We supply grippers and handling parts to machine builders, who fit them into their own robot cells. Many of these cells pick flat work such as sheet blanks, boxes and moulded panels, and the work changes every few weeks. Our customers need an adjustable vacuum gripper frame with four suction cups, to fit a small six-axis robot of up to 6 kg payload. A fitter must be able to reset it for a new workpiece at the cell with ordinary hand tools, and repeat an old setting without a separate ruler.

The robot supplies vacuum through one 6 mm hose, which also carries the release pulse. Workpieces can be slightly warped and carry a film of oil. The cells are indoors.

The maker is a small machining shop with one assembler for this product. It can pay for a few simple dedicated tools, but not for casting dies.

| Need | Target or limit |
|---|---|
| Volume | 1,000 a year |
| Cost to make | about 150 EUR |
| Robot flange | ISO 9409-1-31.5-4-M5: four M5 on a 31.5 mm circle, 20 H7 recess, 5 H7 pin hole |
| Vacuum | 60 kPa below the air |
| Payload, gripped face level | 4.2 kg, with a safety factor of 4 |
| Payload, gripped face upright | 2.1 kg, with a safety factor of 4 |
| Cup pattern, centre to centre | from 100 x 100 to 180 x 180 mm |
| Outside size, hoses aside | 280 x 280 mm |
| Robot face to cup lips | 150 mm at most |
| Mass | 700 g at most |
| Height differences taken up | 5 mm at each cup |
| Push on the work at full take-up | 70 N at most |
| Cup settings readable on the frame | to 5 mm or finer |
| Cups return after refitting to the flange | within 1 mm |

**Design reasoning**

**What the cups and frame must carry**

- Level lift: 4.2 kg x 9.81 = 41 N. With the factor of 4 that is 165 N, or 41 N a cup.
- Upright lift: 2.1 kg x 9.81 = 21 N across the cups, held by friction.
- Landing: the cups are pushed onto the work with up to 70 N. This can exceed the lift, so it sizes the frame.

**Decisions**

1. **Cup size.** 41 N at 60 kPa needs 690 mm², a circle of 29.6 mm. A 30 mm cup has that over its full lip, but only 647 mm² inside its 0.65 mm land: 39 N, a factor of 3.8. The cup is therefore 32 mm, with 740 mm² inside the land, and draws 44 N. A 25 mm cup draws 26 N, a factor of only 2.6. One bellows fold lets the lip tilt onto warped work, which a flat cup does poorly. Nitrile rubber stands the oil.

2. **An H of three bars.** A plate with one straight slot for each cup is simpler, but each slot ties height to width: if it reaches 100 x 100 and 180 x 180 mm, it cannot reach 100 x 180 mm. Four swinging arms are light, but each cup then needs an angle and a radius: eight settings. A spine with two sliding crossbars needs six and keeps the cups in two parallel rows. Crossbars go out to 105 mm from the middle and cups to 103 mm.

3. **Spine: an extruded channel.** A solid 40 x 16 x 248 mm bar weighs 429 g, and about three quarters would become chips. The cost aim rules that out, so one die gives a lipped channel with 3 mm walls. The lips are milled away except for four feet, which stand on the hub. This also lets the clamp plates in from behind. The weakest section is just outside the feet, where only two legs 3 x 8 mm are counted. Two cups pressed at 14.4 N each, 78 mm further out, give 28.8 x 78 / 64 = 35 MPa. At the full 70 N on four cups, and doubled for the window's corner, that is 85 MPa, below the 95 MPa or so that 6061-T6 stands for 500 million reversals.

4. **Crossbars: a second extrusion, used twice.** The 28 x 9.5 mm channel opens toward the work, and its walls stop the front nuts from turning. At the inner end of the slot, 14.4 N x 72 mm / 71 mm³ gives about 15 MPa. Without marks the cups would need a ruler, so the back is engraved like the spine's side, with a tick every 2 mm. Each bracket's square end points to it, 14 mm outside the cup's middle.

5. **Clamps that hold by friction.** Two M5 screws at 8 N m pull each crossbar against a steel plate inside the spine. Each gives about 8 / (0.2 x 0.005) = 8 kN. At a friction of 0.15 the pair resists 2.4 kN, against a load of 21 N. Each holder is clamped by its rear nut at 5 N m: 1.8 kN, or about 270 N of grip at one face. No setting needs a lock or a motor.

6. **Sprung plungers for height.** The bellows alone should not have to take up 5 mm, so each holder has a 6 mm stroke. The spring has 0.8 mm wire, 9.2 mm mean diameter and 4 coils: 70,000 x 0.8⁴ / (8 x 9.2³ x 4) = 1.15 N/mm. Squeezed 6.5 mm when out and 12.5 mm when in, it gives 7.5 and 14.4 N; four give 58 N.

7. **Bearings that do not stick.** With upright work each lip carries 5.25 N, far ahead of the guides. With the plunger out, an acetal bush at the rear and an acetal ring on the plunger stand 17.25 mm apart and carry 12 and 17 N. At a greased friction of 0.10 to 0.15 the drag is 3 to 4.4 N, below the spring's 7.5 N. Pressed in, they stand 11.25 mm apart and the drag rises to 6.4 N at most, against 14.4 N. The body is aluminium: brass would add roughly 45 g over four.

8. **The hub is also the manifold.** A separate block would add mass and joints. The hub's 12 mm front disc instead has four 1/8 pipe ports joined by 4 mm drillings. Two take branch tees, one the supply and one a plug; supply and plug can change sides. A spare M5 port is plugged.

9. **Hub length follows the hoses.** Four soft 6 x 4 mm tubes loop from the tees to the moving holders. At the 180 mm pattern they come within about 15 mm of the robot face. The hub is therefore 67 mm long, which still puts the lips at 132.5 mm. Smaller patterns leave more slack, and its reach toward the robot must be worked out.

10. **Returning to the same place.** A spigot enters the flange recess, and a stepped pin enters its pin hole. With 0.05 mm of play at the spigot a cup could return 1.1 mm off, so the spigot is finished to 20 h6. The pin's flange end is a diamond, with its flats facing toward and away from the hub's axis, so that both still enter. A key on the hub's front face centres the spine across its width and clocks it.

**Making 1,000 sets**

Dedicated tooling is two extrusion dies and one rubber mould, besides jigs.

- Hub: 6061-T6, turned, milled, drilled and tapped, anodised with the spigot masked, which keeps it at 20 h6.
- Spine and crossbars: 6061-T6 extrusions, sawn, milled, anodised. The spine's long slot is cut last, with its face held flat, because the two halves then hang on 9.5 mm bridges.
- Clamp plates: C45 flat bar, sawn, milled, tapped, zinc plated.
- Cup nuts: free-cutting steel, sliced from hexagon bar and turned.
- Brackets: 6061-T6, laser cut, then milled round the lug.
- Holder bodies: 6061-T6, turned, nickel plated. Track and bush seat are bored in one chucking.
- Plungers and cup screws: C360 brass, turned, nickel plated.
- Bushes and guide rings: turned acetal. Springs: coiled 304 wire.
- Cup washers: laser-cut C45. Cups: press-cured nitrile.
- Bought: fittings, tees, plugs, gaskets, O-rings, tube and inserts, screws, holder nuts and locating pin.

**Putting it together**

1. Press the pin into the hub, its flats facing toward and away from the hub's axis; fit plugs, supply fitting and tees.
2. Set the spine astride the key and drive four screws through its windows.
3. Lay on each crossbar, hold its plate behind and drive two screws.
4. Build each holder: bush into body; ring and spring onto plunger; body over them; stopper screw, rear fitting, O-ring, washer, cup and cup screw.
5. Run the cup nut onto the body and pass the body through the slot. Add bracket and rear nut.
6. Push inserts into the tubes and tubes into the fittings.
7. Bolt the hub to the robot with a short hexagon key between its discs.

A worn cup comes off from the front with one screw. Resetting takes a 4 mm key, a 17 mm spanner and a square.

**Check against the brief**

- Level payload: met on the cautious sum, to be tested. Counting only the 740 mm² inside the lip's land, each cup draws 44 N, a factor of 4.3.
- Upright payload: missed on oily sheet, to be tested on dry. It needs a friction of 0.43 at the lip, or 0.46 if only the area inside the land counts, and oily sheet may give less. At 0.1, usual for oily sheet, the cups hold 18 to 19 N against 21 N. The lip still needs cleats that grip through oil, tested there to a friction of 0.47; failing that, the cups need up to 0.47 / 0.1 = 4.7 times the area, and mass and reach must be worked out again against 700 g and 150 mm.
- Pattern: met, out to 210 x 206 mm. At 100 x 100 mm the cups, 50 mm out, clear the tees.
- Outside size: met, 248 x 248 mm of 280 x 280 mm.
- Reach: met, 132.5 mm of 150 mm.
- Mass: met by estimate, 555 g of 700 g; a sum piece by piece comes nearer 600 g. To be weighed. With 4.2 kg of work that is about 4.8 kg on a 6 kg robot; the moment at its wrist is still to be checked.
- Height take-up: met, 6 mm at each cup for the 5 mm asked.
- Push: met on free work, 58 N of 70 N. Missed when gripped upright work is pressed home: with drag, 4 x (14.4 + 6.4) = 83 N. A softer spring must give 11 N pressed in and still 7.5 N out.
- Readable settings: met, finer than 5 mm, with a tick every 2 mm along the spine and along the back of each crossbar.
- Refitting: to be tested. Pin play of 0.02 mm and spigot play of 0.034 mm, the most that the fits allow, at 15.75 mm radius, move a cup 147 mm out by 0.054 / 15.75 x 147 = 0.50 mm, plus 0.034 mm sideways. Play in the plunger's two bearings can add about 0.4 mm at the lip, unless the plunger settles to the same side each time. That makes 0.94 mm. The 0.4 mm is rough, so the return must be measured.
- Flange and hose: met, with the standard pattern and a 6 mm supply fitting.
- Vacuum and release: not shown. The makers must confirm the fittings and soft tube for 60 kPa, and the pulse must be tried on oily sheet.
- Warped and oily work: missed upright on oily sheet, as above; otherwise to be tested. The fold lets the lip tilt, and the cups and O-rings are nitrile.
- Volume and cost: not costed; parts and assembly must be priced against 150 EUR before release. The extrusions, repeated parts and bought fittings serve them.

Trade-offs I accept:

- Only the two clamp screws guide a crossbar. It can lie 0.8 degrees askew, 1.5 mm at the outermost cup, so it is squared before tightening.
- Cups set closer than 46 mm to the middle can meet the tees or the supply fitting. Such small patterns are set off centre.
- A crossbar set more than 40 mm past the hub's axis needs longer tubes.
- The plungers depend on grease. Dry, at a friction of 0.3, 9 N of drag from upright work would hold them against the spring's 7.5 N, so a greasing interval must be set.

The model that follows still has cups with smooth lips and the stiffer springs. We won't release it until softer springs keep the push to 70 N, and new cups hold oily work safely and are measured to return within 1 mm.

design.py (build123d, millimetres) builds the pieces and their assembly, and ends with product, the parts list, where each made piece names the folder of its shop programs. Its other words: bodies: what moves as one, the first standing still; joins: how the copies of a body hold; joints: a tree, each at 0 in the pose drawn; holds_by: the pair that keeps a setting, or hand, or load; flexible: thin and springy; stops: copies that meet at the end of a range; springs: their two ends; order: each copy with the way it comes from, and how far; show: about six seconds of the product at work; stands: false if it is held, hung or bolted down; mounted: what a wall, door or bench holds; tube: a soft hose that may be pinched shut; hosted: borne by the machine named in part_of; slings: cloth or cord fast to two bodies; part_of: the larger machine; carries: the load of its use; yearly: how many are made in a year; spec: the ratings, loads, sizes and flows of such a product; tools: tool points with their payload.

FILE: design.py
"""Modular vacuum gripper frame: a ported hub, a graduated spine, two crossbars and four sprung bellows cups.

It bolts to a robot's tool flange; the robot is another maker's machine. Pieces are drawn with +Z toward
the work, fittings with +Z toward their tube, and tubes about the middle of the robot's flange.
"""
from math import cos, radians, tan

from build123d import *


# Settings
BAR_SET, BAR_MAX = 90, 105  # a crossbar from the hub's axis
CUP_SET, CUP_MIN, CUP_MAX = 90, 31, 103  # a cup from the spine's middle
STROKE = 6  # of the sprung plungers

# Threads and standard faces
M5, M5_PITCH, M5_CORE, M5_CLEAR = 5, 0.8, 4.2, 5.2
M6, M6_PITCH, M6_CORE = 6, 1, 5
M14, M14_PITCH, M14_CORE = 14, 1, 13
THREAD_ALLOWANCE = 0.06  # the flanks of male threads are cut this far under size, which leaves room for the plating on both parts
PIPE, PIPE_PITCH, PIPE_CORE = 9.73, 0.907, 8.6  # 1/8 pipe thread to ISO 7-1; the Rc ports are tapped parallel (Rp)
PIPE_LENGTH, PIPE_ENGAGED = 8, 4
BOLT_CIRCLE, FLANGE_RECESS, FLANGE_PIN = 31.5, 20, 5  # tool flange ISO 9409-1-31.5-4-M5; its recess and its pin hole are H7
BOLT_OFFSET = BOLT_CIRCLE / 2 * cos(radians(45))
SCREW_LENGTH, SCREW_HEAD, SCREW_HEAD_HEIGHT, SCREW_KEY, SCREW_SOCKET = 12, 8.5, 5, 4, 2.75  # ISO 4762
TUBE, TUBE_BORE = 6, 4
EDGE = 0.3  # broken edges and lead-ins
PLAY = 0.05  # of a slip fit

# Hub
HUB_D, HUB_LENGTH = 40, 67
ROBOT_DISC, PORT_DISC = 5, 12
NECK_D, NECK_FILLET = 20, 1
SPIGOT_D, SPIGOT_LENGTH, SPIGOT_LEAD = FLANGE_RECESS - 0.01, 3, 0.5  # h6, masked from the anodising: centres the tool in the flange's recess
PIN_D, PIN_ANGLES = 3, (180, -24)
PIN_LENGTH, PIN_TIGHT = 4, 0.01  # each end of the stepped pin that clocks the tool in the flange's pin hole
PIN_NARROW, PIN_WIDE = 2, 3.3  # half diagonals of the diamond at its flange end, which leaves two round lands 1 wide
KEY_LENGTH, KEY_HEIGHT = 36, 1.5  # lies between the spine's feet, and centres and clocks the spine
PORT_Z = HUB_LENGTH - PORT_DISC / 2
PORT_THREAD, PORT_DEPTH = 10, 11.5  # 7.4 of full thread all round, and the tap's lead
GALLERY_D = 4  # cross drillings that join the ports
CENTRE_THREAD = 4.8  # the spare M5 port

# Spine
PROFILE_LENGTH = 248
AXIS_HEIGHT = PROFILE_LENGTH / 2
SPINE_WIDTH, SPINE_DEPTH, SPINE_LEG, SPINE_WALL = 40, 16, 11.5, 3
SPINE_RADIUS, SPINE_CORNER = 4, 4
FOOT_FROM, FOOT_TO = 7.5, 26.5  # the screws hold the feet by friction, so the holes bear no shear
LIP_GAP, LIP_RADIUS, FOOT_GAP = 11.5, 0.5, 13  # as extruded, and as milled to fit the hub's key
KEY_WIDTH = FOOT_GAP - PLAY
POCKET_WIDTH = 9
WINDOW_TO, WINDOW_WIDTH, WINDOW_DEPTH = 27, 3.5, 3.5
WINDOW_CORNER = 1.5  # left by the cutter
TICK_PITCH, TICK_BOLD_EVERY, TICK_LAST = 2, 10, 106
TICK_FINE, TICK_BOLD = (5.5, 0.2), (6.5, 0.35)  # reach from the spine's face, depth of the vee
TICK_WRAP = 25  # degrees on round the spine's corner

# Crossbar and clamp plate
BAR_WIDTH, BAR_HEIGHT, BAR_WEB = 28, 9.5, 2
BAR_INSIDE = 24.3  # the 24 mm cup nut slides in it as extruded
BAR_RADIUS, BAR_ROOT, BAR_CORNER = 2.8, 0.4, 5
BAR_RELIEF, BAR_RELIEF_DEPTH = 2, 0.1  # a shallow step in the web along each leg
SLOT_WIDTH, SLOT_END = 14.2, 115
SLOT_CENTRE = CUP_MIN + (SLOT_WIDTH - M14) / 2  # of the round end, against which the holder stops
SLOT_CORNER = 1  # left by the cutter
BAR_TICK_FIRST, BAR_TICK_LAST = 44, 118  # the brackets' square ends stand 45 to 117 from the spine's middle
CLAMP_PITCH, CLAMP_CLEAR = 14, 5.1  # the two screws fit closely in the bar's holes and the spine's slot, and so guide the bar
SPINE_SLOT = 2 * BAR_MAX + CLAMP_PITCH + M5
PLATE_ACROSS, PLATE_ALONG, PLATE_THICK = 30, 26, 5
PLATE_RIB, PLATE_WING = 10, 2.2

# Nuts and bracket
NUT_THICK = 4
CUP_NUT = (24, 23, 20)  # across flats, bearing face, angle of the chamfer
HOLDER_NUT = (17, 16.4, 30)
BRACKET_WIDTH, BRACKET_THICK, BRACKET_TAIL, BRACKET_BORE, BRACKET_CORNER = 22, 2, 14, 14.3, 1.5
LUG_WIDTH, LUG_HEIGHT, LUG_TO = SLOT_WIDTH - 0.3, 1.7, SLOT_END - CUP_MAX
LUG_FROM = 8

# Holder body and guide bush, from the body's rear face
BODY_LENGTH, BODY_BEHIND = 28, 11.5  # BODY_BEHIND stands behind the crossbar
COLLAR_D, COLLAR_LENGTH = 16, 6
COLLAR_Z = BODY_LENGTH - COLLAR_LENGTH
KNURL_TEETH, KNURL_DEPTH = 42, 0.45  # straight knurl DIN 82 RAA 1.2
RELIEF_D, RELIEF_LENGTH = 12.7, 1.5
BODY_BORE, BUSH_SEAT = 10.5, 10.3  # bored H7 from the front: the guide ring's track, and behind it the bush's seat
END_WALL, END_BORE = 1, 8.3  # takes the spring's force from the bush, and is the stop for the fitting
BUSH_BORE, BUSH_LENGTH, BUSH_TIGHT = 8, 5.5, 0.06  # the acetal gives, so the thread over it grows by only 0.004
BUSH_END = END_WALL + BUSH_LENGTH
STOPPER_Z = BODY_LENGTH - COLLAR_LENGTH / 2
STOPPER, STOPPER_PITCH, STOPPER_CORE = 2.5, 0.45, 2.05
STOPPER_LENGTH, STOPPER_HEAD, STOPPER_HEAD_HEIGHT = 4, 5, 2.1  # ISO 7045

# Plunger and guide ring, from the body's rear face
GASKET_D, GASKET_THICK = 7.6, 0.5
STEM_D, STEM_END = BUSH_BORE - 0.15, 22.5  # pressing and plating leave 0.07 of play in the bush
GUIDE_D, GUIDE_BORE, GUIDE_LENGTH, GUIDE_TIGHT = BODY_BORE - 0.1, 8, 3, 0.03  # pressing and plating leave 0.06 of play in the body
GUIDE_Z = STEM_END - GUIDE_LENGTH
ROD_D = 10  # runs clear of the body
PLUNGER_HEX, HEX_LENGTH = (12, 11.6, 30), 4
HEX_Z = BODY_LENGTH + STROKE
PLUNGER_END = HEX_Z + HEX_LENGTH
REAR_THREAD, FRONT_THREAD, FRONT_DEPTH = 5, 12, 16
O_RING_BORE, O_RING_CORD, O_RING_SEAT_D, O_RING_SEAT = 6, 1, 8.4, 0.8  # squeezed by a fifth, it fills four fifths of its seat
KEYWAY_WIDTH, KEYWAY_FLOOR, KEYWAY_SPARE = 2.6, 3.6, 0.3  # the longest stopper screw clears the floor
SPRING_WIRE, SPRING_D, SPRING_COILS, SPRING_FREE = 0.8, 10, 4, 19.5  # 7.5 N out and 14 N in
SPRING_FITTED = GUIDE_Z - BUSH_END

# Cup, from its rear face
WASHER_D, WASHER_BORE, WASHER_THICK = 14, 6.2, 1
CUP_D, CUP_LENGTH = 32, 22
CUP_NECK_D, CUP_NECK_LENGTH = 17.5, 9
FOLD_D, FOLD_Z = 25.5, 14  # to the corner that the fold's radius rounds off
WAIST_D, WAIST_Z = 15.6, 16.7  # likewise
THROAT_D, THROAT_Z, THROAT_LENGTH = 14, 17.8, 1.8
FOLD_INSIDE_D, CUP_WALL = 21.6, 2.5  # the neck's wall stays round under an ejector's full vacuum
LIP_LAND = 0.65  # the thinnest lip that fills
CUP_FLOOR, CUP_HOLE = 4, 7.8
RIBS, RIB_FROM, RIB_TO, RIB_WIDTH, RIB_HEIGHT = 8, 7.8, 11, 1.6, 1.2
CUP_SCREW_THREAD, CUP_SCREW_BORE = 11.5, 3
CUP_SCREW_SHANK = WASHER_THICK + O_RING_SEAT  # plain: it centres the washer and is the inner wall of the O-ring's seat
CUP_SCREW_RELIEF_D, CUP_SCREW_RELIEF = 4.7, 1.5
SHOULDER_D, SHOULDER_LENGTH = 8, 3.3  # lets the screw squeeze the cup's floor by a sixth
CUP_SCREW_HEAD, CUP_SCREW_TOP = 11, 5.5
CUP_SCREW_KEY, CUP_SCREW_SOCKET, CUP_SCREW_PILOT = 4, 3, 4

# Push-in fittings for 6 mm tube, from the shoulder of their thread
FITTING_HEX, FITTING_HEX_LENGTH, FITTING_D, FITTING_LENGTH = (10, 9.7, 30), 5.5, 9.7, 10
FITTING_STUD, FITTING_BORE, PIPE_BORE, SOCKET_DEPTH = 4, 2.5, 6.5, 8.5
GRIP_D = TUBE - 0.3
RING_D, RING_THICK, RING_OUT = 11, 1.2, 2
RING_NECK, RING_IN = 7.6, 3
TEE_HEX_LENGTH, TEE_HEIGHT, TEE_D, TEE_ARM, TEE_BAND = 4.5, 11.5, 10.5, 15.5, 0.6
TEE_SPIGOT_D, TEE_SPIGOT = 7, 3.5
INSERT_LENGTH, INSERT_WALL = 18.5, 0.2
INSERT_FLANGE = 5.6
PLUG_LENGTH, PLUG_KEY, PLUG_SOCKET, PLUG_CHAMFER = 9, 5, 4, 0.8
CENTRE_PLUG_HEAD, CENTRE_PLUG_HEIGHT, CENTRE_PLUG_STUD, CENTRE_PLUG_KEY = 8, 3, 4, 2.5

# Places along the tool's axis from the robot's flange, and out from that axis
KEY_X = HUB_LENGTH + KEY_HEIGHT
FACE_X = HUB_LENGTH + SPINE_DEPTH
BODY_X = FACE_X - BODY_BEHIND
CUP_X = BODY_X + PLUNGER_END + WASHER_THICK
LIP_X = CUP_X + CUP_LENGTH
PORT_SHOULDER = HUB_D / 2 + PIPE_LENGTH - PIPE_ENGAGED
TEE_Z = PORT_SHOULDER + TEE_HEIGHT

# Tubes: the handles of their loops
# A loop has 136 free between its inserts, 20 more than this setting needs, so that it bends no tighter than R 22 at the widest one
BRANCH_LEAD_OUT, BRANCH_HANDLES, BRANCH_LEAD_IN = 50, [(28, 74, 26), (-5, 39, 72)], 35
SUPPLY_LEAD_OUT, SUPPLY_HANDLES, SUPPLY_END = 39, [(56, 110, -30), (-8, 90, -37)], (-25, 44, -23)

ON_BASE = (Align.CENTER, Align.CENTER, Align.MIN)
UNDER_TOP = (Align.CENTER, Align.CENTER, Align.MAX)


def half_section(points):
    """A sketch from (radius, z) corners, to be revolved about Z."""
    with BuildSketch(Plane.XZ) as section:
        Polygon(*points, align=None)
    return section.sketch


def hexagon(across_flats, z=0):
    """A hexagon at height z with two of its corners on X."""
    with BuildSketch(Plane.XY.offset(z)) as section:
        RegularPolygon(across_flats / 2, 6, major_radius=False)
    return section.sketch


def corner_chamfer(across_flats, face, angle):
    """The radius just outside a hexagon's corners, and how far its chamfer has dropped there."""
    reach = across_flats / 2 / cos(radians(30)) + 0.1
    return reach, (reach - face / 2) * tan(radians(angle))


def chamfered_hexagon(across_flats, face, angle, z0, z1):
    reach, drop = corner_chamfer(across_flats, face, angle)
    with BuildPart(mode=Mode.PRIVATE) as block:
        extrude(hexagon(across_flats, z0), z1 - z0)
        revolve(half_section([(0, z0), (face / 2, z0), (reach, z0 + drop), (reach, z1 - drop), (face / 2, z1), (0, z1)]), Axis.Z, mode=Mode.INTERSECT)
    return block.part


def drill_point(d):
    return d / 2 / tan(radians(59))


def tapped_hole(major, thread, core, depth):
    """What countersink, tap and drill take out below z = 0."""
    with BuildPart(mode=Mode.PRIVATE) as hole:
        revolve(half_section([(0, 0), (major / 2 + EDGE, 0), (major / 2, -EDGE), (major / 2, -thread), (core / 2, -thread), (core / 2, -depth),
                              (0, -depth - drill_point(core))]), Axis.Z)
    return hole.part


def make_hub():
    r, neck, disc = HUB_D / 2, NECK_D / 2, HUB_LENGTH - PORT_DISC
    port_hole, centre_hole = tapped_hole(PIPE, PORT_THREAD, PIPE_CORE, PORT_DEPTH), tapped_hole(M5, CENTRE_THREAD, M5_CORE, KEY_X - PORT_Z)
    with BuildPart() as hub:
        with BuildSketch(Plane.XZ) as section:
            Polygon((0, 0), (r, 0), (r, ROBOT_DISC), (neck, ROBOT_DISC), (neck, disc), (r, disc), (r, HUB_LENGTH), (0, HUB_LENGTH), align=None)
            fillet(section.vertices().group_by(Axis.X)[1], NECK_FILLET)
            chamfer(section.vertices().group_by(Axis.X)[-1], EDGE)
        revolve(axis=Axis.Z)
        # Robot face: the spigot, four bolt holes and two places for the locating pin
        Cylinder(SPIGOT_D / 2, SPIGOT_LENGTH, align=UNDER_TOP)
        chamfer(hub.edges().group_by(Axis.Z)[0], SPIGOT_LEAD)
        with PolarLocations(BOLT_CIRCLE / 2, 4, 45):
            Cylinder(M5_CLEAR / 2, ROBOT_DISC, align=ON_BASE, mode=Mode.SUBTRACT)
        for angle in PIN_ANGLES:
            with PolarLocations(BOLT_CIRCLE / 2, 1, angle):
                Cylinder(PIN_D / 2, ROBOT_DISC, align=ON_BASE, mode=Mode.SUBTRACT)
        # Spine face: the key, four M5 threads and the M5 port
        with BuildSketch(Plane.XY.offset(HUB_LENGTH)):
            Circle(KEY_LENGTH / 2)
            Rectangle(HUB_D, KEY_WIDTH, mode=Mode.INTERSECT)
        extrude(amount=KEY_HEIGHT)
        chamfer(hub.edges().group_by(Axis.Z)[-1], EDGE)
        with Locations((0, 0, HUB_LENGTH)):
            with PolarLocations(BOLT_CIRCLE / 2, 4, 45):
                CounterSinkHole(M5 / 2, M5 / 2 + EDGE, PORT_DISC, 90)
        with Locations((0, 0, KEY_X)):
            add(centre_hole, mode=Mode.SUBTRACT)
        # Four Rc1/8 ports on one vacuum gallery
        with Locations(*[Rot(0, 0, angle) * Pos(r, 0, PORT_Z) * Rot(0, 90, 0) for angle in range(0, 360, 90)]):
            add(port_hole, mode=Mode.SUBTRACT)
        with Locations(Pos(0, 0, PORT_Z) * Rot(90, 0, 0), Pos(0, 0, PORT_Z) * Rot(0, 90, 0)):
            Cylinder(GALLERY_D / 2, HUB_D, mode=Mode.SUBTRACT)
    return hub.part


def make_locating_pin():
    with BuildPart() as pin:
        Cylinder((PIN_D + PIN_TIGHT) / 2, PIN_LENGTH, align=ON_BASE)
        Cylinder(FLANGE_PIN / 2, PIN_LENGTH, align=UNDER_TOP)
        ends = pin.edges().filter_by(GeomType.CIRCLE).group_by(Axis.Z)
        chamfer(ends[0] + ends[-1], EDGE)
        # Flats toward and away from the hub's axis, which lies along X
        with BuildSketch():
            Circle(FLANGE_PIN)
            Polygon((PIN_NARROW, 0), (0, PIN_WIDE), (-PIN_NARROW, 0), (0, -PIN_WIDE), align=None, mode=Mode.SUBTRACT)
        extrude(amount=-PIN_LENGTH, mode=Mode.SUBTRACT)
    return pin.part


def spine_section():
    """The extruded section: a channel whose legs turn in as lips."""
    with BuildSketch() as section:
        with Locations((0, -SPINE_DEPTH / 2)):
            RectangleRounded(SPINE_WIDTH, SPINE_DEPTH, SPINE_RADIUS)
            RectangleRounded(SPINE_WIDTH - 2 * SPINE_WALL, SPINE_DEPTH - 2 * SPINE_WALL, SPINE_RADIUS - SPINE_WALL, mode=Mode.SUBTRACT)
        with Locations((0, -SPINE_DEPTH)):
            Rectangle(LIP_GAP, SPINE_DEPTH, mode=Mode.SUBTRACT)
        fillet(section.vertices().filter_by_position(Axis.X, -LIP_GAP / 2, LIP_GAP / 2), LIP_RADIUS)
    return section.sketch


def ticks():
    """Each tick of the scale: place along the spine, reach, depth, and whether it runs on round the corner."""
    window_from = BOLT_OFFSET - POCKET_WIDTH / 2
    return [(x, *(TICK_FINE if x % TICK_BOLD_EVERY else TICK_BOLD), not window_from < abs(x) < WINDOW_TO) for x in range(-TICK_LAST, TICK_LAST + 1, TICK_PITCH)]


def tick_groove(reach, depth, wraps):
    """What the engraving point takes out of the spine's side wall at x = 0."""
    side, proud = -SPINE_WIDTH / 2, 0.1
    with BuildSketch(Plane.XY.offset(-SPINE_RADIUS)) as vee:
        Polygon((0, side + depth), (-depth - proud, side - proud), (depth + proud, side - proud), align=None)
    with BuildPart(mode=Mode.PRIVATE) as groove:
        extrude(vee.sketch, reach - SPINE_RADIUS, dir=(0, 0, -1))
        if wraps:
            revolve(vee.sketch, Axis((0, side + SPINE_RADIUS, -SPINE_RADIUS), (-1, 0, 0)), TICK_WRAP)
        else:
            extrude(vee.sketch, SPINE_RADIUS, dir=(0, 0, 1))
    return groove.part


def make_spine():
    side = SPINE_WIDTH / 2
    section, grooves = spine_section(), [Pos(x, 0, 0) * tick_groove(*form) for x, *form in ticks()]
    with BuildPart() as spine:
        extrude(Plane.YZ * section, PROFILE_LENGTH / 2, both=True)
        # The lips stay only as four feet; the legs' corners are rounded
        with BuildSketch(Plane.XZ) as side_view:
            Rectangle(PROFILE_LENGTH, SPINE_LEG, align=(Align.CENTER, Align.MAX))
            fillet(side_view.vertices().group_by(Axis.Y)[0], SPINE_CORNER)
            with GridLocations(FOOT_FROM + FOOT_TO, 0, 2, 1):
                Rectangle(FOOT_TO - FOOT_FROM, SPINE_DEPTH, align=(Align.CENTER, Align.MAX))
        extrude(amount=SPINE_WIDTH, both=True, mode=Mode.INTERSECT)
        # Way for the hub's key
        with Locations((0, 0, -SPINE_LEG)):
            Box(2 * FOOT_TO, FOOT_GAP, SPINE_DEPTH - SPINE_LEG, align=UNDER_TOP, mode=Mode.SUBTRACT)
        # Slot for the crossbars' screws
        with BuildSketch():
            SlotOverall(SPINE_SLOT, CLAMP_CLEAR)
        extrude(amount=-SPINE_WALL, mode=Mode.SUBTRACT)
        # Windows through which the feet are screwed down
        with BuildSketch():
            with Locations((BOLT_OFFSET, BOLT_OFFSET + side / 2)):
                SlotCenterToCenter(side, POCKET_WIDTH, rotation=90)
            with Locations((BOLT_OFFSET, side - WINDOW_WIDTH)):
                RectangleRounded(WINDOW_TO - BOLT_OFFSET, 2 * WINDOW_WIDTH, WINDOW_CORNER, align=(Align.MIN, Align.MIN))
            mirror(about=Plane.YZ)
            mirror(about=Plane.XZ)
        extrude(amount=-WINDOW_DEPTH, mode=Mode.SUBTRACT)
        with PolarLocations(BOLT_CIRCLE / 2, 4, 45):
            Cylinder(M5_CLEAR / 2, SPINE_DEPTH, align=UNDER_TOP, mode=Mode.SUBTRACT)
        # The scale by which the crossbars are set
        add(grooves, mode=Mode.SUBTRACT)
    return spine.part


def crossbar_section():
    """The extruded section: a channel that keeps the cup nuts from turning."""
    with BuildSketch() as section:
        Rectangle(BAR_WIDTH, BAR_HEIGHT, align=(Align.CENTER, Align.MIN))
        fillet(section.vertices().group_by(Axis.Y)[0], BAR_RADIUS)
        with Locations((0, BAR_WEB - BAR_RELIEF_DEPTH)):
            RectangleRounded(BAR_INSIDE, BAR_HEIGHT, BAR_ROOT, align=(Align.CENTER, Align.MIN), mode=Mode.SUBTRACT)
        Rectangle(BAR_INSIDE - 2 * BAR_RELIEF, BAR_WEB, align=(Align.CENTER, Align.MIN))
    return section.sketch


def make_crossbar():
    section = crossbar_section()
    # The spine's grooves, laid on the bar's back: they start beside the slots and run out on the rounded edge
    grooves = [Pos(side * x, SLOT_WIDTH / 2 + EDGE, SPINE_WIDTH / 2) * Rot(90, 0, 0) * tick_groove(*(TICK_FINE if x % TICK_BOLD_EVERY else TICK_BOLD), False)
               for x in range(BAR_TICK_FIRST, BAR_TICK_LAST + 1, TICK_PITCH) for side in (-1, 1)]
    with BuildPart() as bar:
        extrude(Plane.YZ * section, PROFILE_LENGTH / 2, both=True)
        fillet(bar.edges().filter_by(Axis.Y).group_by(Axis.Z)[-1], BAR_CORNER)
        # Two slots for M14 holders, round inside and square outside, and the holes of the clamp screws
        with BuildSketch() as slots:
            with Locations((SLOT_CENTRE, 0)):
                Rectangle(SLOT_END - SLOT_CENTRE, SLOT_WIDTH, align=(Align.MIN, Align.CENTER))
                fillet(slots.vertices().group_by(Axis.X)[-1], SLOT_CORNER)
                Circle(SLOT_WIDTH / 2)
            mirror(about=Plane.YZ)
            with GridLocations(0, CLAMP_PITCH, 1, 2):
                Circle(CLAMP_CLEAR / 2)
        extrude(amount=BAR_WEB, mode=Mode.SUBTRACT)
        # The scale by which the cups are set
        add(grooves, mode=Mode.SUBTRACT)
    return bar.part


def make_clamp_plate():
    """Its rib holds a full diameter of thread and passes between the heads of the spine screws; its wings pass over them."""
    with BuildPart() as plate:
        Box(PLATE_ALONG, PLATE_ACROSS, PLATE_WING, align=ON_BASE)
        Box(PLATE_ALONG, PLATE_RIB, PLATE_THICK, align=ON_BASE)
        with Locations((0, 0, PLATE_THICK)):
            with GridLocations(CLAMP_PITCH, 0, 2, 1):
                CounterSinkHole(M5 / 2, M5 / 2 + EDGE / 2, counter_sink_angle=90)
    return plate.part


def panel_nut(form):
    with BuildPart() as nut:
        add(chamfered_hexagon(*form, 0, NUT_THICK))
        with Locations(Pos(0, 0, NUT_THICK), Rot(180, 0, 0)):
            CounterSinkHole(M14 / 2, (M14 + EDGE) / 2, counter_sink_angle=90)
    return nut.part


def make_cup_nut():
    return panel_nut(CUP_NUT)


def make_holder_nut():
    return panel_nut(HOLDER_NUT)


def make_bracket():
    """Bridges the slot under the holder's nut. Its lug lies in the slot, which keeps it from turning."""
    with BuildPart() as bracket:
        with BuildSketch() as flange:
            Rectangle(BRACKET_WIDTH, BRACKET_TAIL, align=(Align.CENTER, Align.MIN))
            fillet(flange.vertices().group_by(Axis.Y)[-1], BRACKET_CORNER)
            Circle(BRACKET_WIDTH / 2)
        extrude(amount=-BRACKET_THICK)
        with BuildSketch() as lug:
            with Locations((0, LUG_FROM)):
                Rectangle(LUG_WIDTH, LUG_TO - LUG_FROM, align=(Align.CENTER, Align.MIN))
            fillet(lug.vertices(), SLOT_CORNER)
        extrude(amount=LUG_HEIGHT)
        Hole(BRACKET_BORE / 2)
    return bracket.part


def body_outside():
    thread_r, relief, collar = M14 / 2, RELIEF_D / 2, COLLAR_D / 2
    return [(relief, 0), (thread_r, thread_r - relief), (thread_r, COLLAR_Z - RELIEF_LENGTH), (relief, COLLAR_Z - RELIEF_LENGTH), (relief, COLLAR_Z),
            (collar - EDGE, COLLAR_Z), (collar, COLLAR_Z + EDGE), (collar, BODY_LENGTH - EDGE), (collar - EDGE, BODY_LENGTH)]


def chamfered_bore(d, z0, z1, lead=EDGE):
    """The (radius, z) corners of a bore, from z1 back to z0, with a lead-in at each end."""
    return [(d / 2 + lead, z1), (d / 2, z1 - lead), (d / 2, z0 + lead), (d / 2 + lead, z0)]


def body_inside():
    track, seat, end, lead = BODY_BORE / 2, BUSH_SEAT / 2, END_BORE / 2, EDGE / 2
    return [(track + EDGE, BODY_LENGTH), (track, BODY_LENGTH - EDGE), (track, BUSH_END), (seat, BUSH_END - EDGE), (seat, END_WALL), (end, END_WALL), (end, lead), (end + lead, 0)]


def make_holder_body():
    """An M14 x 1 sleeve with a knurled collar and an end wall; its bore takes the bush, the spring and the plunger's guide ring from the front."""
    with BuildPart() as body:
        revolve(half_section(body_outside() + body_inside()), Axis.Z)
        with BuildSketch(Plane.XY.offset(COLLAR_Z)):
            with PolarLocations(COLLAR_D / 2, KNURL_TEETH, 180 / KNURL_TEETH):
                Polygon((0, KNURL_DEPTH), (-KNURL_DEPTH, 0), (0, -KNURL_DEPTH), align=None)
        extrude(amount=COLLAR_LENGTH, mode=Mode.SUBTRACT)
        with Locations(Pos(0, 0, STOPPER_Z) * Rot(0, 90, 0)):
            Cylinder(STOPPER / 2, COLLAR_D, align=ON_BASE, mode=Mode.SUBTRACT)
    return body.part


def bush_outside():
    seat = (BUSH_SEAT + BUSH_TIGHT) / 2
    return [(seat - EDGE, 0), (seat, EDGE), (seat, BUSH_LENGTH - EDGE), (seat - EDGE, BUSH_LENGTH)]


def make_guide_bush():
    """The plunger's rear bearing. The spring holds it against the body's end wall."""
    with BuildPart() as bush:
        revolve(half_section(bush_outside() + chamfered_bore(BUSH_BORE, 0, BUSH_LENGTH, EDGE / 2)), Axis.Z)
    return bush.part


def guide_outside():
    r, lead = GUIDE_D / 2, EDGE / 2
    return [(r - lead, 0), (r, lead), (r, GUIDE_LENGTH - lead), (r - lead, GUIDE_LENGTH)]


def make_guide_ring():
    """The plunger's front bearing. The spring holds it against the rod's shoulder, and it runs in the body's bore, behind the keyway."""
    with BuildPart() as ring:
        revolve(half_section(guide_outside() + chamfered_bore(GUIDE_BORE, 0, GUIDE_LENGTH, EDGE / 2)), Axis.Z)
    return ring.part


def plunger_outside():
    stem, seat, rod = STEM_D / 2, (GUIDE_BORE + GUIDE_TIGHT) / 2, ROD_D / 2
    return [(stem - EDGE, GASKET_THICK), (stem, GASKET_THICK + EDGE), (stem, GUIDE_Z - EDGE), (seat, GUIDE_Z), (seat, STEM_END),
            (rod - EDGE, STEM_END), (rod, STEM_END + EDGE), (rod, HEX_Z)]


def make_plunger():
    rear_hole = tapped_hole(M5, REAR_THREAD, M5_CORE, PLUNGER_END - FRONT_DEPTH)
    front_hole = tapped_hole(M6, FRONT_THREAD, M6_CORE, FRONT_DEPTH)
    with BuildPart() as plunger:
        add(chamfered_hexagon(*PLUNGER_HEX, HEX_Z, PLUNGER_END))
        revolve(half_section([(0, GASKET_THICK), *plunger_outside(), (0, HEX_Z)]), Axis.Z)
        # The vacuum passes through, from the fitting's M5 thread to the cup screw's M6
        with Locations(Pos(0, 0, GASKET_THICK) * Rot(180, 0, 0)):
            add(rear_hole, mode=Mode.SUBTRACT)
        with Locations((0, 0, PLUNGER_END)):
            add(front_hole, mode=Mode.SUBTRACT)
            # Seat of the O-ring that shuts the way along the cup screw's thread
            Cylinder(O_RING_SEAT_D / 2, O_RING_SEAT, align=UNDER_TOP, mode=Mode.SUBTRACT)
        # Keyway for the tip of the stopper screw
        with BuildSketch(Plane.XZ.offset(KEYWAY_FLOOR)):
            with Locations((0, STOPPER_Z + STROKE / 2)):
                SlotCenterToCenter(STROKE + 2 * KEYWAY_SPARE, KEYWAY_WIDTH, rotation=90)
        extrude(amount=ROD_D, mode=Mode.SUBTRACT)
    return plunger.part


def make_spring():
    with BuildPart() as spring:
        Cylinder(SPRING_D / 2, SPRING_FITTED, align=ON_BASE)
        Hole(SPRING_D / 2 - SPRING_WIRE)
    return spring.part


def make_o_ring():
    with BuildPart() as ring:
        Torus((O_RING_BORE + O_RING_CORD) / 2, O_RING_CORD / 2)
    return ring.part


def make_cup_washer():
    with BuildPart() as washer:
        Cylinder(WASHER_D / 2, WASHER_THICK, align=ON_BASE)
        Hole(WASHER_BORE / 2)
    return washer.part


def cup_screw_outside():
    thread_r, relief, shoulder, head = M6 / 2, CUP_SCREW_RELIEF_D / 2, SHOULDER_D / 2, CUP_SCREW_HEAD / 2
    thread_end = -CUP_SCREW_SHANK - CUP_SCREW_RELIEF
    return [(relief, -CUP_SCREW_THREAD), (thread_r, thread_r - relief - CUP_SCREW_THREAD), (thread_r, thread_end), (relief, thread_end), (relief, -CUP_SCREW_SHANK),
            (thread_r - EDGE, -CUP_SCREW_SHANK), (thread_r, EDGE - CUP_SCREW_SHANK), (thread_r, 0),
            (shoulder - EDGE, 0), (shoulder, EDGE), (shoulder, SHOULDER_LENGTH), (head - EDGE, SHOULDER_LENGTH), (head, SHOULDER_LENGTH + EDGE),
            (head, CUP_SCREW_TOP - 2 * EDGE), (head - 2 * EDGE, CUP_SCREW_TOP)]


def make_cup_screw():
    """Hollow; tightened to 1.5 N m, it seats on the washer and clamps the cup's floor to it."""
    key, floor = CUP_SCREW_KEY / 2, CUP_SCREW_TOP - CUP_SCREW_PILOT
    with BuildPart() as screw:
        revolve(half_section([(0, -CUP_SCREW_THREAD), *cup_screw_outside(), (key, CUP_SCREW_TOP), (key, floor), (0, floor - drill_point(CUP_SCREW_KEY))]), Axis.Z)
        Hole(CUP_SCREW_BORE / 2)
        extrude(hexagon(CUP_SCREW_KEY + PLAY, CUP_SCREW_TOP), -CUP_SCREW_SOCKET, mode=Mode.SUBTRACT)
    return screw.part


def cup_section():
    neck, throat, lip, hole = CUP_NECK_D / 2, THROAT_D / 2, CUP_D / 2, CUP_HOLE / 2
    corners = [  # radius, height, and the radius that rounds the corner
        (hole, 0, 0), (neck, 0, 1.5), (neck, CUP_NECK_LENGTH, 3), (FOLD_D / 2, FOLD_Z, 1.5), (WAIST_D / 2, WAIST_Z, 0.6), (lip, CUP_LENGTH - LIP_LAND, 0),
        (lip, CUP_LENGTH, 0), (lip - LIP_LAND, CUP_LENGTH, 0), (throat, THROAT_Z, 0), (throat, THROAT_Z - THROAT_LENGTH, 0.5),
        (FOLD_INSIDE_D / 2, FOLD_Z - 0.2, 0.6), (neck - CUP_WALL, CUP_NECK_LENGTH + 0.5, 3), (neck - CUP_WALL, CUP_FLOOR, 0.8), (hole, CUP_FLOOR, 0)]
    with BuildSketch(Plane.XZ) as section:
        Polygon(*[(r, z) for r, z, _ in corners], align=None)
        for r, z, radius in corners:
            if radius:
                fillet(section.vertices().sort_by_distance((r, z))[0], radius)
    return section.sketch


def make_cup():
    """A bellows cup with one fold, of 60 Shore A."""
    section = cup_section()
    slope = (CUP_LENGTH - THROAT_Z) / (CUP_D / 2 - LIP_LAND - THROAT_D / 2)
    inner, outer = (THROAT_Z + slope * (r - THROAT_D / 2) for r in (RIB_FROM, RIB_TO))
    with BuildPart(mode=Mode.PRIVATE) as rib:
        extrude(half_section([(RIB_FROM, inner - EDGE), (RIB_TO, outer - EDGE), (RIB_TO, outer + EDGE), (RIB_FROM, inner + RIB_HEIGHT)]), RIB_WIDTH / 2, both=True)
    with BuildPart() as cup:
        revolve(section, Axis.Z)
        # Ribs keep a thin workpiece from shutting the throat
        with PolarLocations(0, RIBS):
            add(rib.part)
    return cup.part


def make_screw():
    with BuildPart() as screw:
        Cylinder(SCREW_HEAD / 2, SCREW_HEAD_HEIGHT, align=ON_BASE)
        Cylinder(M5 / 2, SCREW_LENGTH, align=UNDER_TOP)
        chamfer([group[0] for group in screw.edges().filter_by(GeomType.CIRCLE).group_by(Axis.Z)[::2]], 0.5)
        extrude(hexagon(SCREW_KEY, SCREW_HEAD_HEIGHT), -SCREW_SOCKET, mode=Mode.SUBTRACT)
    return screw.part


def make_stopper_screw():
    with BuildPart() as screw:
        Cylinder(STOPPER_HEAD / 2, STOPPER_HEAD_HEIGHT, align=ON_BASE)
        fillet(screw.edges().group_by(Axis.Z)[-1], STOPPER_HEAD_HEIGHT / 2)
        Cylinder(STOPPER / 2, STOPPER_LENGTH, align=UNDER_TOP)
        chamfer(screw.edges().group_by(Axis.Z)[0], EDGE)
        with BuildSketch(Plane.XY.offset(STOPPER_HEAD_HEIGHT)):
            with PolarLocations(0, 2, angular_range=180):
                Rectangle(3, 0.6)
        extrude(amount=-1.3, mode=Mode.SUBTRACT)
    return screw.part


def stud(major, length):
    """The half section of a fitting's thread, below its shoulder."""
    return half_section([(0, -length), (major / 2 - 0.5, -length), (major / 2, 0.5 - length), (major / 2, 0), (0, 0)])


def straight_fitting(major, length, bore):
    with BuildPart() as fitting:
        add(chamfered_hexagon(*FITTING_HEX, 0, FITTING_HEX_LENGTH))
        revolve(stud(major, length), Axis.Z)
        Cylinder(FITTING_D / 2, FITTING_LENGTH, align=ON_BASE)
        with Locations((0, 0, FITTING_LENGTH)):
            CounterBoreHole(GRIP_D / 2, RING_NECK / 2, RING_IN, SOCKET_DEPTH)
        Cylinder(bore / 2, length, align=UNDER_TOP, mode=Mode.SUBTRACT)
        Hole(min(bore, TUBE_BORE) / 2)
    return fitting.part


def make_holder_fitting():
    return straight_fitting(M5, FITTING_STUD, FITTING_BORE)


def make_supply_fitting():
    return straight_fitting(PIPE, PIPE_LENGTH, PIPE_BORE)


def make_release_ring():
    with BuildPart() as ring:
        with Locations((0, 0, RING_OUT)):
            Cylinder(RING_D / 2, RING_THICK, align=UNDER_TOP)
            fillet(ring.edges().filter_by(GeomType.CIRCLE), EDGE)
            Cylinder(RING_NECK / 2, RING_OUT + RING_IN, align=UNDER_TOP)
        Hole(TUBE / 2)
    return ring.part


def make_gasket():
    with BuildPart() as gasket:
        Cylinder(GASKET_D / 2, GASKET_THICK, align=ON_BASE)
        Hole(M5 / 2)
    return gasket.part


def make_tee_stud():
    with BuildPart() as tee_stud:
        add(chamfered_hexagon(*FITTING_HEX, 0, TEE_HEX_LENGTH))
        revolve(stud(PIPE, PIPE_LENGTH), Axis.Z)
        Cylinder(TEE_SPIGOT_D / 2, TEE_HEX_LENGTH + TEE_SPIGOT, align=ON_BASE)
        Cylinder(PIPE_BORE / 2, PIPE_LENGTH, align=UNDER_TOP, mode=Mode.SUBTRACT)
        Hole(TUBE_BORE / 2)
    return tee_stud.part


def tee_mouth(side):
    return Pos(0, side * TEE_ARM, TEE_HEIGHT) * Rot(-90 * side, 0, 0)


def make_tee_body():
    with BuildPart() as tee:
        with Locations((0, 0, TEE_HEIGHT)):
            Cylinder(TEE_D / 2, 2 * (TEE_ARM - TEE_BAND), rotation=(90, 0, 0))
            Cylinder(FITTING_D / 2, TEE_HEIGHT - TEE_HEX_LENGTH, align=UNDER_TOP)
            Cylinder(TUBE_BORE / 2 - INSERT_WALL, TEE_HEIGHT, align=UNDER_TOP, mode=Mode.SUBTRACT)
            Cylinder(TUBE_BORE / 2, 2 * TEE_ARM, rotation=(90, 0, 0), mode=Mode.SUBTRACT)
        Cylinder(TEE_SPIGOT_D / 2, TEE_HEX_LENGTH + TEE_SPIGOT, align=ON_BASE, mode=Mode.SUBTRACT)
        with Locations(tee_mouth(-1), tee_mouth(1)):
            CounterBoreHole(GRIP_D / 2, RING_NECK / 2, RING_IN, SOCKET_DEPTH)
    return tee.part


def make_tee_band():
    with BuildPart() as band:
        Cylinder(TEE_D / 2, TEE_BAND, align=UNDER_TOP)
        Hole(RING_NECK / 2)
    return band.part


def make_tube_insert():
    """Keeps the soft tube round under the fitting's claws."""
    with BuildPart() as insert:
        Cylinder(TUBE_BORE / 2, INSERT_LENGTH, align=ON_BASE)
        Cylinder(INSERT_FLANGE / 2, INSERT_WALL, align=ON_BASE)
        Hole(TUBE_BORE / 2 - INSERT_WALL)
    return insert.part


def make_port_plug():
    with BuildPart() as plug:
        Cylinder(PIPE / 2, PLUG_LENGTH, align=ON_BASE)
        chamfer(plug.edges().filter_by(GeomType.CIRCLE), PLUG_CHAMFER)
        extrude(hexagon(PLUG_KEY, PLUG_LENGTH), -PLUG_SOCKET, mode=Mode.SUBTRACT)
    return plug.part


def make_centre_plug():
    with BuildPart() as plug:
        Cylinder(CENTRE_PLUG_HEAD / 2, CENTRE_PLUG_HEIGHT, align=ON_BASE)
        chamfer(plug.edges().group_by(Axis.Z)[-1], EDGE)
        revolve(stud(M5, CENTRE_PLUG_STUD), Axis.Z)
        extrude(hexagon(CENTRE_PLUG_KEY, CENTRE_PLUG_HEIGHT), -CENTRE_PLUG_KEY, mode=Mode.SUBTRACT)
    return plug.part


def soft_tube(path):
    with BuildPart() as tube:
        with BuildSketch(Plane(path @ 0, z_dir=path % 0)):
            Circle(TUBE / 2)
            Circle(TUBE_BORE / 2, mode=Mode.SUBTRACT)
        sweep(path=path)
    return tube.part


def branch_tube(side):
    """The loop from an arm of the upper tee to the rear of its holder; it is straight over both inserts."""
    tee, holder = TEE_ARM - SOCKET_DEPTH, BODY_X - FITTING_LENGTH + SOCKET_DEPTH
    out = [(PORT_Z, side * (tee + run), TEE_Z) for run in (INSERT_WALL, INSERT_LENGTH, INSERT_LENGTH + BRANCH_LEAD_OUT)]
    home = [(holder - run, side * CUP_SET, BAR_SET) for run in (INSERT_LENGTH + BRANCH_LEAD_IN, INSERT_LENGTH, INSERT_WALL)]
    with BuildLine() as path:
        Line(*out[:2])
        Bezier(*out[1:], *[(x, side * y, z) for x, y, z in BRANCH_HANDLES], *home[:2])
        Line(*home[1:])
    return soft_tube(path.wire())


def make_left_tube():
    return branch_tube(-1)


def make_right_tube():
    return branch_tube(1)


def make_supply_tube():
    floor = PORT_SHOULDER + FITTING_LENGTH - SOCKET_DEPTH
    out = [(PORT_Z, floor + run, 0) for run in (INSERT_WALL, INSERT_LENGTH, INSERT_LENGTH + SUPPLY_LEAD_OUT)]
    with BuildLine() as path:
        Line(*out[:2])
        Bezier(*out[1:], *SUPPLY_HANDLES, SUPPLY_END)
    return soft_tube(path.wire())


def point(x, y=0, z=0):
    """A point of the product, with z counted from the tool's axis."""
    return [x, y, AXIS_HEIGHT + z]


def forward(x, y=0, z=0):
    """The place of a piece whose +Z looks at the work; its +X then points down."""
    return Pos(*point(x, y, z)) * Rot(0, 90, 0)


def backward(x, y=0, z=0):
    return Pos(*point(x, y, z)) * Rot(0, -90, 0)


def port(angle, radius):
    """The place of a piece in one of the hub's ports: 0 is the top one, 90 the near one."""
    return Pos(*point(PORT_Z)) * Rot(angle, 0, 0) * Pos(0, 0, radius)

BARS = (BAR_SET, -BAR_SET)
CUPS = [(side * CUP_SET, z) for z in BARS for side in (-1, 1)]
BOLTS = [(a * BOLT_OFFSET, b * BOLT_OFFSET) for b in (1, -1) for a in (-1, 1)]
TEES = [port(0, PORT_SHOULDER), port(180, PORT_SHOULDER) * Rot(0, 0, 180)]
TEE_MOUTHS = [tee * tee_mouth(side) for tee in TEES for side in (-1, 1)]
HOLDER_MOUTHS = [backward(BODY_X - FITTING_LENGTH, y, z) for y, z in CUPS]
SUPPLY_MOUTH = port(-90, PORT_SHOULDER + FITTING_LENGTH)
QUARTER = Rot(0, 0, 90)
HALF_TURNS = [Pos(*point(0)) * Rot(angle, 0, 0) for angle in (0, 180)]

if __name__ == "__main__":
    crossbar, clamp_plate, screw = make_crossbar(), make_clamp_plate(), make_screw()
    cup_nut, holder_nut, bracket = make_cup_nut(), make_holder_nut(), make_bracket()
    holder_body, guide_bush, spring, stopper_screw = make_holder_body(), make_guide_bush(), make_spring(), make_stopper_screw()
    plunger, guide_ring = make_plunger(), make_guide_ring()
    o_ring, cup_washer, cup, cup_screw = make_o_ring(), make_cup_washer(), make_cup(), make_cup_screw()
    gasket, holder_fitting, release_ring, tube_insert = make_gasket(), make_holder_fitting(), make_release_ring(), make_tube_insert()
    tee_stud, tee_body, tee_band = make_tee_stud(), make_tee_body(), make_tee_band()
    left_tube, right_tube = make_left_tube(), make_right_tube()
    assembly = Compound(children=[
        forward(0) * make_hub(),  # Hub-1
        forward(0, 0, BOLT_CIRCLE / 2) * make_locating_pin(),  # Locating pin-1
        forward(FACE_X) * make_spine(),  # Spine-1
        *[forward(ROBOT_DISC, y, z) * screw for y, z in BOLTS],  # Flange screw
        *[forward(HUB_LENGTH + SPINE_WALL, y, z) * screw for y, z in BOLTS],  # Spine screw
        *[forward(FACE_X, 0, z) * QUARTER * crossbar for z in BARS],  # Crossbar
        *[backward(FACE_X - SPINE_WALL, 0, z) * clamp_plate for z in BARS],  # Clamp plate
        *[forward(FACE_X + BAR_WEB, 0, z + side * CLAMP_PITCH / 2) * screw for z in BARS for side in (1, -1)],  # Clamp screw
        *[forward(FACE_X + BAR_WEB, y, z) * QUARTER * cup_nut for y, z in CUPS],  # Cup nut
        *[forward(FACE_X, y, z) * Rot(0, 0, 180 * (y < 0)) * bracket for y, z in CUPS],  # Bracket
        *[forward(FACE_X - BRACKET_THICK - NUT_THICK, y, z) * QUARTER * holder_nut for y, z in CUPS],  # Holder nut
        *[forward(BODY_X, y, z) * holder_body for y, z in CUPS],  # Holder body
        *[forward(BODY_X + END_WALL, y, z) * guide_bush for y, z in CUPS],  # Guide bush
        *[forward(BODY_X + BUSH_END, y, z) * spring for y, z in CUPS],  # Spring
        *[forward(BODY_X, y, z) * QUARTER * plunger for y, z in CUPS],  # Plunger
        *[forward(BODY_X + GUIDE_Z, y, z) * guide_ring for y, z in CUPS],  # Guide ring
        *[forward(BODY_X + STOPPER_Z, y, z - COLLAR_D / 2) * Rot(0, 90, 0) * stopper_screw for y, z in CUPS],  # Stopper screw
        *[forward(BODY_X + PLUNGER_END - O_RING_SEAT / 2, y, z) * o_ring for y, z in CUPS],  # O-ring
        *[forward(CUP_X - WASHER_THICK, y, z) * cup_washer for y, z in CUPS],  # Cup washer
        *[forward(CUP_X, y, z) * cup for y, z in CUPS],  # Cup
        *[forward(CUP_X, y, z) * cup_screw for y, z in CUPS],  # Cup screw
        *[forward(BODY_X, y, z) * gasket for y, z in CUPS],  # Gasket
        *[backward(BODY_X, y, z) * holder_fitting for y, z in CUPS],  # Holder fitting
        *[mouth * release_ring for mouth in HOLDER_MOUTHS],  # Holder release ring
        *[tee * tee_stud for tee in TEES],  # Tee stud
        *[tee * tee_body for tee in TEES],  # Tee body
        *[mouth * tee_band for mouth in TEE_MOUTHS],  # Tee band
        *[mouth * release_ring for mouth in TEE_MOUTHS],  # Tee release ring
        port(-90, PORT_SHOULDER) * make_supply_fitting(),  # Supply fitting-1
        SUPPLY_MOUTH * release_ring,  # Supply release ring-1
        port(90, HUB_D / 2 - PIPE_ENGAGED) * make_port_plug(),  # Port plug-1
        forward(KEY_X) * gasket,  # Gasket-5
        forward(KEY_X + GASKET_THICK) * make_centre_plug(),  # Centre plug-1
        *[mouth * Pos(0, 0, -SOCKET_DEPTH) * tube_insert for mouth in (*HOLDER_MOUTHS, *TEE_MOUTHS, SUPPLY_MOUTH)],  # Tube insert
        *[turn * left_tube for turn in HALF_TURNS],  # Left tube
        *[turn * right_tube for turn in HALF_TURNS],  # Right tube
        Pos(*point(0)) * make_supply_tube(),  # Supply tube-1
    ])

ANODISED, NICKEL, RESIN, NATURAL = "#2f3130 anodised", "nickel", "black plastic", "#dcdad2 plastic"
SOCKET_SCREW = {"bought": f"ISO4762 M{M5}x{SCREW_LENGTH}", "finish": NICKEL, "grams": 3}  # class 10.9, tightened to 8 N m
STRAIGHT_M5 = "push-in straight fitting 6 mm x M5"
STRAIGHT_PIPE, BRANCH_TEE = (f"push-in {form} 6 mm x R1/8, sealant coated" for form in ("straight fitting", "branch tee"))
FRONT, REAR, NEAR, FAR, UP, DOWN = [1, 0, 0], [-1, 0, 0], [0, -1, 0], [0, 1, 0], [0, 0, 1], [0, 0, -1]
FOUR = (1, 2, 3, 4)
BAR_NAMES = ["upper crossbar", "lower crossbar"]
PLACES = ["upper near", "upper far", "lower near", "lower far"]
HOLDERS = list(zip(FOUR, PLACES, CUPS))
BRANCHES = ["Left tube-1", "Right tube-1", "Right tube-2", "Left tube-2"]
BAR_IN, BAR_OUT = 2 * BAR_SET - BAR_WIDTH, BAR_MAX - BAR_SET
CUP_IN, CUP_OUT = CUP_SET - CUP_MIN, CUP_MAX - CUP_SET
CUP_RATING = 10.5  # newtons: a cup's share of the payload, under a quarter of the 44 N that it draws at -60 kPa


def thread(male, d, pitch, z0, z1):
    return {"male": male, "d": d, "pitch": pitch, "from": [0, 0, z0], "to": [0, 0, z1]}


def made(folder, material, finish, *threads):
    return {"folder": folder, "material": material, "finish": finish, **({"threads": list(threads)} if threads else {})}


def bought(name, material, finish, *threads):
    return {"bought": name, "material": material, "finish": finish, **({"threads": list(threads)} if threads else {})}


def copies(name, *numbers):
    return [f"{name}-{n}" for n in numbers]


def put(names, way, travel):
    return {"put": names, "from": way, "travel": travel}


def holder_steps(n):
    return [{"group": f"bushed body {n}", "steps": [{"put": [f"Holder body-{n}"]}, put([f"Guide bush-{n}"], FRONT, 30)]},
            {"put": [f"Plunger-{n}"]}, put([f"Guide ring-{n}"], REAR, 26), put([f"Spring-{n}"], REAR, 26), put([f"@bushed body {n}"], REAR, 32),
            put([f"Stopper screw-{n}"], DOWN, 8), put([f"Gasket-{n}"], REAR, 5), put([f"Holder fitting-{n}", f"Holder release ring-{n}"], REAR, 10),
            put([f"O-ring-{n}"], FRONT, 5), put([f"Cup washer-{n}"], FRONT, 5), put([f"Cup-{n}"], FRONT, 10), put([f"Cup screw-{n}"], FRONT, 35),
            put([f"Cup nut-{n}"], REAR, 35)]


def setting(bars, cups):
    return {**{name: bars for name in BAR_NAMES}, **{f"{place} cup": cups for place in PLACES}}


def pressed(travel):
    return {f"{place} plunger": travel for place in PLACES}


product = {
    "name": "Modular vacuum gripper frame with four bellows suction cups",
    "yearly": 1000,
    "part_of": "six-axis robot arm",
    "stands": False,
    "mounted": ["Hub-1", *copies("Flange screw", *FOUR)],
    "pieces": {
        "Hub": made("hub", "aluminium 6061-T6", "#232527 anodised"),
        "Spine": made("spine", "aluminium 6061-T6", ANODISED),
        "Crossbar": made("crossbar", "aluminium 6061-T6", ANODISED),
        "Clamp plate": made("clamp_plate", "steel C45", "zinc steel"),
        "Cup nut": made("cup_nut", "free-cutting steel 11SMnPb30", NICKEL, thread(False, M14, M14_PITCH, 0, NUT_THICK)),
        "Holder nut": bought(f"hexagon panel nut M{M14}x{M14_PITCH}, {HOLDER_NUT[0]} across flats, {NUT_THICK} thick", "steel", "zinc steel", thread(False, M14, M14_PITCH, 0, NUT_THICK)),
        "Bracket": made("bracket", "aluminium 6061-T6", "#1d4b88 anodised"),
        "Holder body": made("holder_body", "aluminium 6061-T6", NICKEL, thread(True, M14, M14_PITCH, 0, COLLAR_Z - RELIEF_LENGTH)),  # light alloy under the nickel
        "Guide bush": made("guide_bush", "acetal (POM)", NATURAL),
        "Guide ring": made("guide_ring", "acetal (POM)", NATURAL),
        "Spring": made("spring", "stainless steel 304", "stainless steel"),
        "Plunger": made("plunger", "brass C360", NICKEL, thread(False, M6, M6_PITCH, PLUNGER_END - FRONT_THREAD, PLUNGER_END - O_RING_SEAT)),
        "Cup washer": made("cup_washer", "steel C45", NICKEL),  # bridges the O-ring's seat under the cup screw's shoulder
        "Cup": made("cup", "rubber NBR", "#848d96 rubber"),
        "Cup screw": made("cup_screw", "brass C360", NICKEL, thread(True, M6, M6_PITCH, -CUP_SCREW_THREAD, -CUP_SCREW_SHANK - CUP_SCREW_RELIEF)),
        "Flange screw": {**SOCKET_SCREW, "hosted": True},  # the short arm of a hexagon key reaches them between the hub's discs
        "Locating pin": bought(f"stepped diamond locating pin {FLANGE_PIN} h6 x {PIN_LENGTH} on a shank {PIN_D} p6 x {PIN_LENGTH}, hardened", "steel", "blackened steel"),
        "Spine screw": SOCKET_SCREW,
        "Clamp screw": SOCKET_SCREW,
        "Stopper screw": {"bought": f"ISO7045 M{STOPPER}x{STOPPER_LENGTH}", "finish": NICKEL, "grams": 0.4},  # set with thread locker
        "O-ring": {"bought": f"ORING {O_RING_BORE}x{O_RING_CORD}", "material": "rubber NBR", "finish": "black rubber"},
        "Gasket": bought("fitting gasket M5, stainless steel coated with NBR", "stainless steel", "stainless steel"),
        "Holder fitting": bought(STRAIGHT_M5, "brass", NICKEL, thread(True, M5, M5_PITCH, 0, -FITTING_STUD)),
        "Holder release ring": bought(STRAIGHT_M5, "acetal (POM)", RESIN),
        "Supply fitting": bought(STRAIGHT_PIPE, "brass", NICKEL, thread(True, PIPE, PIPE_PITCH, 0, -PIPE_LENGTH)),
        "Supply release ring": bought(STRAIGHT_PIPE, "acetal (POM)", RESIN),
        "Tee stud": bought(BRANCH_TEE, "brass", NICKEL, thread(True, PIPE, PIPE_PITCH, 0, -PIPE_LENGTH)),
        "Tee body": bought(BRANCH_TEE, "PBT-GF30", RESIN),
        "Tee band": bought(BRANCH_TEE, "brass", NICKEL),
        "Tee release ring": bought(BRANCH_TEE, "acetal (POM)", RESIN),
        "Tube insert": bought("insert sleeve for soft tube 6 x 4", "stainless steel", "stainless steel"),
        "Port plug": bought("hexagon socket plug R1/8, sealant coated", "steel", "zinc steel", thread(True, PIPE, PIPE_PITCH, 0, PLUG_LENGTH)),
        "Centre plug": bought("hexagon socket port plug M5", "brass", NICKEL, thread(True, M5, M5_PITCH, 0, -CENTRE_PLUG_STUD)),
        **{name: {**bought("soft polyurethane tube 6 x 4, cut from the coil", "TPU", "clear"), "flexible": True, "tube": TUBE}
           for name in ("Left tube", "Right tube", "Supply tube")},
    },
    "bodies": {
        "frame": ["Hub-1", "Spine-1"],
        **{name: [f"Crossbar-{n}", f"Clamp plate-{n}", *copies("Clamp screw", 2 * n - 1, 2 * n)] for n, name in enumerate(BAR_NAMES, 1)},
        **{f"holder {n}": [f"{piece}-{n}" for piece in ("Holder body", "Guide bush", "Spring", "Stopper screw", "Cup nut", "Bracket", "Holder nut")] for n in FOUR},
        **{f"plunger {n}": [f"{piece}-{n}" for piece in ("Plunger", "Guide ring", "O-ring", "Cup washer", "Cup", "Cup screw", "Gasket", "Holder fitting",
                                                        "Holder release ring", "Tube insert")] for n in FOUR},
    },
    "joins": [*[[f"Guide bush-{n}", f"Holder body-{n}", "press"] for n in FOUR], *[[f"Guide ring-{n}", f"Plunger-{n}", "press"] for n in FOUR],
              ["Locating pin-1", "Hub-1", "press"],
              ["Supply tube-1", "Supply fitting-1", "press"]],  # claws grip it until the release ring is pushed
    # No axis has a motor: six slides are set by hand and clamped, and four greased plungers are sprung.
    # A crossbar is held by its two screws at 8 N m, a holder by its rear nut at 5 N m.
    "joints": [
        *[{"name": name, "type": "slide", "on": "frame", "moves": name, "at": point(FACE_X, 0, z), "axis": [0, 0, z / BAR_SET], "range": [-BAR_IN, BAR_OUT],
           "holds_by": [f"Clamp plate-{n}", "Spine-1"]} for n, name, z in zip(FOUR, BAR_NAMES, BARS)],
        *[{"name": f"{place} cup", "type": "slide", "on": BAR_NAMES[z < 0], "moves": f"holder {n}", "at": point(FACE_X, y, z), "axis": [0, y / CUP_SET, 0],
           "range": [-CUP_IN, CUP_OUT], "holds_by": [f"Cup nut-{n}", f"Crossbar-{1 + (z < 0)}"]} for n, place, (y, z) in HOLDERS],
        *[{"name": f"{place} plunger", "type": "slide", "on": f"holder {n}", "moves": f"plunger {n}", "at": point(BODY_X, y, z), "axis": REAR, "range": [0, STROKE]}
          for n, place, (y, z) in HOLDERS],
    ],
    "stops": [
        *[{"joint": name, "at": -BAR_IN, "between": copies("Crossbar", 1, 2)} for name in BAR_NAMES],
        *[{"joint": name, "at": BAR_OUT, "between": [f"Clamp screw-{n}", "Spine-1"]} for name, n in zip(BAR_NAMES, (1, 4))],
        *[{"joint": f"{place} cup", "at": at, "between": [f"{piece}-{n}", f"Crossbar-{1 + (z < 0)}"]}
          for n, place, (y, z) in HOLDERS for at, piece in ((-CUP_IN, "Holder body"), (CUP_OUT, "Bracket"))],
        *[{"joint": f"{place} plunger", "at": at, "between": [f"{moving}-{n}", f"{fixed}-{n}"]}
          for n, place, _ in HOLDERS for at, moving, fixed in ((0, "Holder fitting", "Holder body"), (STROKE, "Plunger", "Holder body"))],
    ],
    "springs": [{"copy": f"Spring-{n}", "from": [f"holder {n}", point(BODY_X + BUSH_END, y, z)], "to": [f"plunger {n}", point(BODY_X + GUIDE_Z, y, z)]}
                for n, _, (y, z) in HOLDERS],
    # There are no electrics. One line from the robot's ejector carries the vacuum (-60 kPa) and the release pulse:
    # supply tube, the hub's gallery, two tees, four loops, the hollow plungers and cup screws.
    # The loops serve a crossbar from its outer stop to 40 past the hub's axis; they are cut longer for one set further over.
    # Cups set in at under 46 would stand before the tees' arms on a crossbar at 27 to 44, and before the supply fitting on one within 12 of the axis:
    # for such small patterns the pair of crossbars is set up to 17 off centre, one on each side of that band.
    # Each loop is a tube in the claws of a tee and of a plunger's fitting, and bends as they move
    "slings": [[tube, "frame", f"plunger {n}"] for n, tube in zip(FOUR, BRANCHES)],
    # The payload is that on level work; with the work upright it is half.
    "tools": [{"on": f"Cup-{n}", "at": point(LIP_X, y, z), "payload_kg": CUP_RATING / 10} for n, _, (y, z) in HOLDERS],
    "order": [
        {"put": ["Hub-1"]}, put(["Locating pin-1"], REAR, 8), put(["Gasket-5"], FRONT, 5), put(["Centre plug-1"], FRONT, 10),
        put(["Port plug-1"], NEAR, 10), put(["Supply fitting-1", "Supply release ring-1"], FAR, 10),
        *[put([f"Tee stud-{n}", f"Tee body-{n}", *copies("Tee band", 2 * n - 1, 2 * n), *copies("Tee release ring", 2 * n - 1, 2 * n)], way, 10)
          for n, way in ((1, UP), (2, DOWN))],
        put(["Spine-1"], FRONT, 20), put(copies("Spine screw", *FOUR), FRONT, 30),
        # With the spine's face up a crossbar lies on it; one hand holds the plate under it, and the other drives the screws
        *[step for n in (1, 2) for step in (put([f"Crossbar-{n}"], FRONT, 20), put([f"Clamp plate-{n}"], REAR, 20), put(copies("Clamp screw", 2 * n - 1, 2 * n), FRONT, 25))],
        *[step for n in FOUR for step in ({"group": f"holder {n}", "steps": holder_steps(n)}, put([f"@holder {n}"], FRONT, 40))],
        put(copies("Bracket", *FOUR), REAR, 30), put(copies("Holder nut", *FOUR), REAR, 30),
        # Each insert goes into its tube first, and each end of a tube is then pushed in along its own fitting
        put(copies("Tube insert", *FOUR), REAR, 15), put(copies("Tube insert", 5, 7), NEAR, 15), put(copies("Tube insert", 6, 8, 9), FAR, 15),
        put(BRANCHES, REAR, 25), put(["Supply tube-1"], FAR, 25),
        *[{"put": [f"Flange screw-{n}"], "path": [[16, 0, 0], [0, 20 * y / BOLT_OFFSET, 0]]} for n, (y, _) in zip(FOUR, BOLTS)],
    ],
    "show": [
        {"move": setting(-30, -35), "seconds": 1.3}, {"move": pressed(STROKE), "seconds": 0.6}, {"move": pressed(0), "seconds": 0.6},
        {"move": setting(BAR_OUT, CUP_OUT), "seconds": 1.6}, {"move": pressed(STROKE), "seconds": 0.6}, {"move": pressed(0), "seconds": 0.6},
        {"move": setting(0, 0), "seconds": 0.7},
    ],
    "carries": [{"on": copies("Cup screw", *FOUR), "newtons": 4 * CUP_RATING, "way": FRONT}, {"on": copies("Cup screw", *FOUR), "newtons": 2 * CUP_RATING}],
    "spec": {
        "grams": 555,
        "size": [None, PROFILE_LENGTH, PROFILE_LENGTH],
        "mates": [["Hub-1", "PCD 31.5"]],
        # The 0.6 bar is a vacuum, which draws the air from the cups toward the supply
        "flows": [{"of": "air", "bar": 0.6, "in": point(PORT_Z, PORT_SHOULDER + FITTING_LENGTH), "out": point(CUP_X + FOLD_Z, y, z), "bore": 2} for y, z in CUPS],
    },
}
